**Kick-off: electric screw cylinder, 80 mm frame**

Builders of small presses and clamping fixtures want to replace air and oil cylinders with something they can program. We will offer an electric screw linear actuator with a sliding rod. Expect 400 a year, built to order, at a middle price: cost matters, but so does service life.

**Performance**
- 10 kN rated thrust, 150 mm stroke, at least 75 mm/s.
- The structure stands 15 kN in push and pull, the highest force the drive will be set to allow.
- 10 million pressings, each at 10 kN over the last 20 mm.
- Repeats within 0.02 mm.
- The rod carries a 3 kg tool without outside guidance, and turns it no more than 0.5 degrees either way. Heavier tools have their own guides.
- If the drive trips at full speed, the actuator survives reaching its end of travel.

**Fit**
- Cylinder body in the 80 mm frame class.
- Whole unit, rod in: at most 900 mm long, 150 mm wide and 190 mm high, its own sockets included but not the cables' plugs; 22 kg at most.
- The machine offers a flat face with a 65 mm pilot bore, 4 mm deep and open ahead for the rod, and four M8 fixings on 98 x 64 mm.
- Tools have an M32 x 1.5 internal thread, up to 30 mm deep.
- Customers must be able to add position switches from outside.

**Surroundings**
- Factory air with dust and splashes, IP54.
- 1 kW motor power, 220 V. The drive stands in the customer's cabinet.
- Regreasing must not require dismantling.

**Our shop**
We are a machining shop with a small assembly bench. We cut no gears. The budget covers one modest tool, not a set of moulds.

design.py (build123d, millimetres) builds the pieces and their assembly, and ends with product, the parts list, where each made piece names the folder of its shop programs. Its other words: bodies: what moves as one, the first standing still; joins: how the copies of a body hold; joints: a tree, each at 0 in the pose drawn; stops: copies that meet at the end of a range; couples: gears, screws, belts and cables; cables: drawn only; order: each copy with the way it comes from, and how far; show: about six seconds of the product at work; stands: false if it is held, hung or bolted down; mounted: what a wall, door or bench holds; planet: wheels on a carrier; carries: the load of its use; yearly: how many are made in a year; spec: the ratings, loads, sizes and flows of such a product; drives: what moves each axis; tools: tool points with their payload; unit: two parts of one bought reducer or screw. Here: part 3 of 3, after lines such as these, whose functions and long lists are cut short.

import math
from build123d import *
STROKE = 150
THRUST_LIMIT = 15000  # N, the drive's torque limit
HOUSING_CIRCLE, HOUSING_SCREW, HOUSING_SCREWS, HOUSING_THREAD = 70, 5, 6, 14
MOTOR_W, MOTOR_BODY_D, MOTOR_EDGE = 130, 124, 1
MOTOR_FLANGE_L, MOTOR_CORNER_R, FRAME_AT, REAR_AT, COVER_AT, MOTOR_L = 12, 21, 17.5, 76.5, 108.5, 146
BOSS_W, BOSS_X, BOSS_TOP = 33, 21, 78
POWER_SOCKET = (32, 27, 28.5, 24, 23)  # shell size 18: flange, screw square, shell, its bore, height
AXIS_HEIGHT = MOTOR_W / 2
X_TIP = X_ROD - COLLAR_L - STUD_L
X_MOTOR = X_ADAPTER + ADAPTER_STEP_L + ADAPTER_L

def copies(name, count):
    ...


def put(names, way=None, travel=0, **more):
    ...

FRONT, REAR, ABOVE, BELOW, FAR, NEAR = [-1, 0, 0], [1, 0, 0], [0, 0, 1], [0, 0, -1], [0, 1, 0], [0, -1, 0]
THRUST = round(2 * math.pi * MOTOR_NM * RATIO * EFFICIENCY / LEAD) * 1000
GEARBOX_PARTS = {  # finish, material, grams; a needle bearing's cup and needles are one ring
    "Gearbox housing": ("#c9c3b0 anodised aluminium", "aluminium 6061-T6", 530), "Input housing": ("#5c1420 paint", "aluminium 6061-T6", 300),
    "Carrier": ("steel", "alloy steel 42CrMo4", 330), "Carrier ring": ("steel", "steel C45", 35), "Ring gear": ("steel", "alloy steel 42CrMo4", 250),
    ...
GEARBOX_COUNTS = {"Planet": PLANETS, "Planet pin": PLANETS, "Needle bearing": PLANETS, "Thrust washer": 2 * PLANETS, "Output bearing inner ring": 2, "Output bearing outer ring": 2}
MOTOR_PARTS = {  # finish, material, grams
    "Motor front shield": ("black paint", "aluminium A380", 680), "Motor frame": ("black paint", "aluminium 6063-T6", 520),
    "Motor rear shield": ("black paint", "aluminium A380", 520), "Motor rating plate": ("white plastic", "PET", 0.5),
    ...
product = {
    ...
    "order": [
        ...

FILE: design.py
        put("Coupling housing-1", REAR, 45), put(copies("Housing screw", HOUSING_SCREWS), REAR, 80),
        {"group": "gearbox", "steps": [  # it comes assembled and greased for life from its maker; its own screws are listed as steps
            put([copy for piece in GEARBOX_PARTS for copy in copies(piece, GEARBOX_COUNTS.get(piece, 1))]), put(copies("Input housing screw", 4), REAR, 90),
            put("Output hub-1", FRONT, 45), put("Hub screw-2", NEAR, 35)]},
        put("@gearbox", REAR, 50), put(copies("Gearbox screw", 4), REAR, 25),
        put("Motor adapter-1", REAR, 40), put(copies("Adapter screw", 4), REAR, 60),
        {"group": "motor", "steps": [  # it comes assembled from its maker; its own screws are listed as steps
            put([f"{piece}-1" for piece in MOTOR_PARTS]), put(copies("Motor shield screw", 4), FRONT, 30), put(copies("Motor shield screw", 8)[4:], REAR, 30),
            put(copies("Cover screw", 4), REAR, 50), put(copies("Socket screw", 8), ABOVE, 30)]},
        put("@motor", REAR, 70), put(copies("Motor washer", 4), REAR, 15), put(copies("Motor screw", 4), REAR, 40),
        put("Collar screw-1", FAR, 85), put("Access plug-1", FAR, 20),  # the screw rides loose in its collar, is turned under its hole before the motor goes on, and is only tightened here
    ],
    "show": [
        {"move": {"stroke": STROKE - 20}, "seconds": 1.7, "steady": True}, {"move": {"stroke": STROKE}, "seconds": 2, "steady": True},
        {"move": {"stroke": STROKE}, "seconds": 0.4}, {"move": {"stroke": 0}, "seconds": 1.9, "steady": True}],
    "carries": [{"on": ["Rod end-1"], "newtons": THRUST, "way": REAR}],
    "stands": False, "mounted": ["Front flange-1"],
    "spec": {
        "size": [X_MOTOR + MOTOR_L - X_TIP, MOTOR_W, AXIS_HEIGHT + BOSS_TOP + POWER_SOCKET[4]],
        "grams": 18000,
        "volts": 220, "watts": 1000, "ip": 54,  # with both plugs on
        "mates": [["Rod end-1", "M32x1.5"]],
        "loads": [{"on": "Rod end-1", "newtons": THRUST_LIMIT, "way": way, "at": [X_TIP, 0, AXIS_HEIGHT]} for way in (FRONT, REAR)],
    },
}
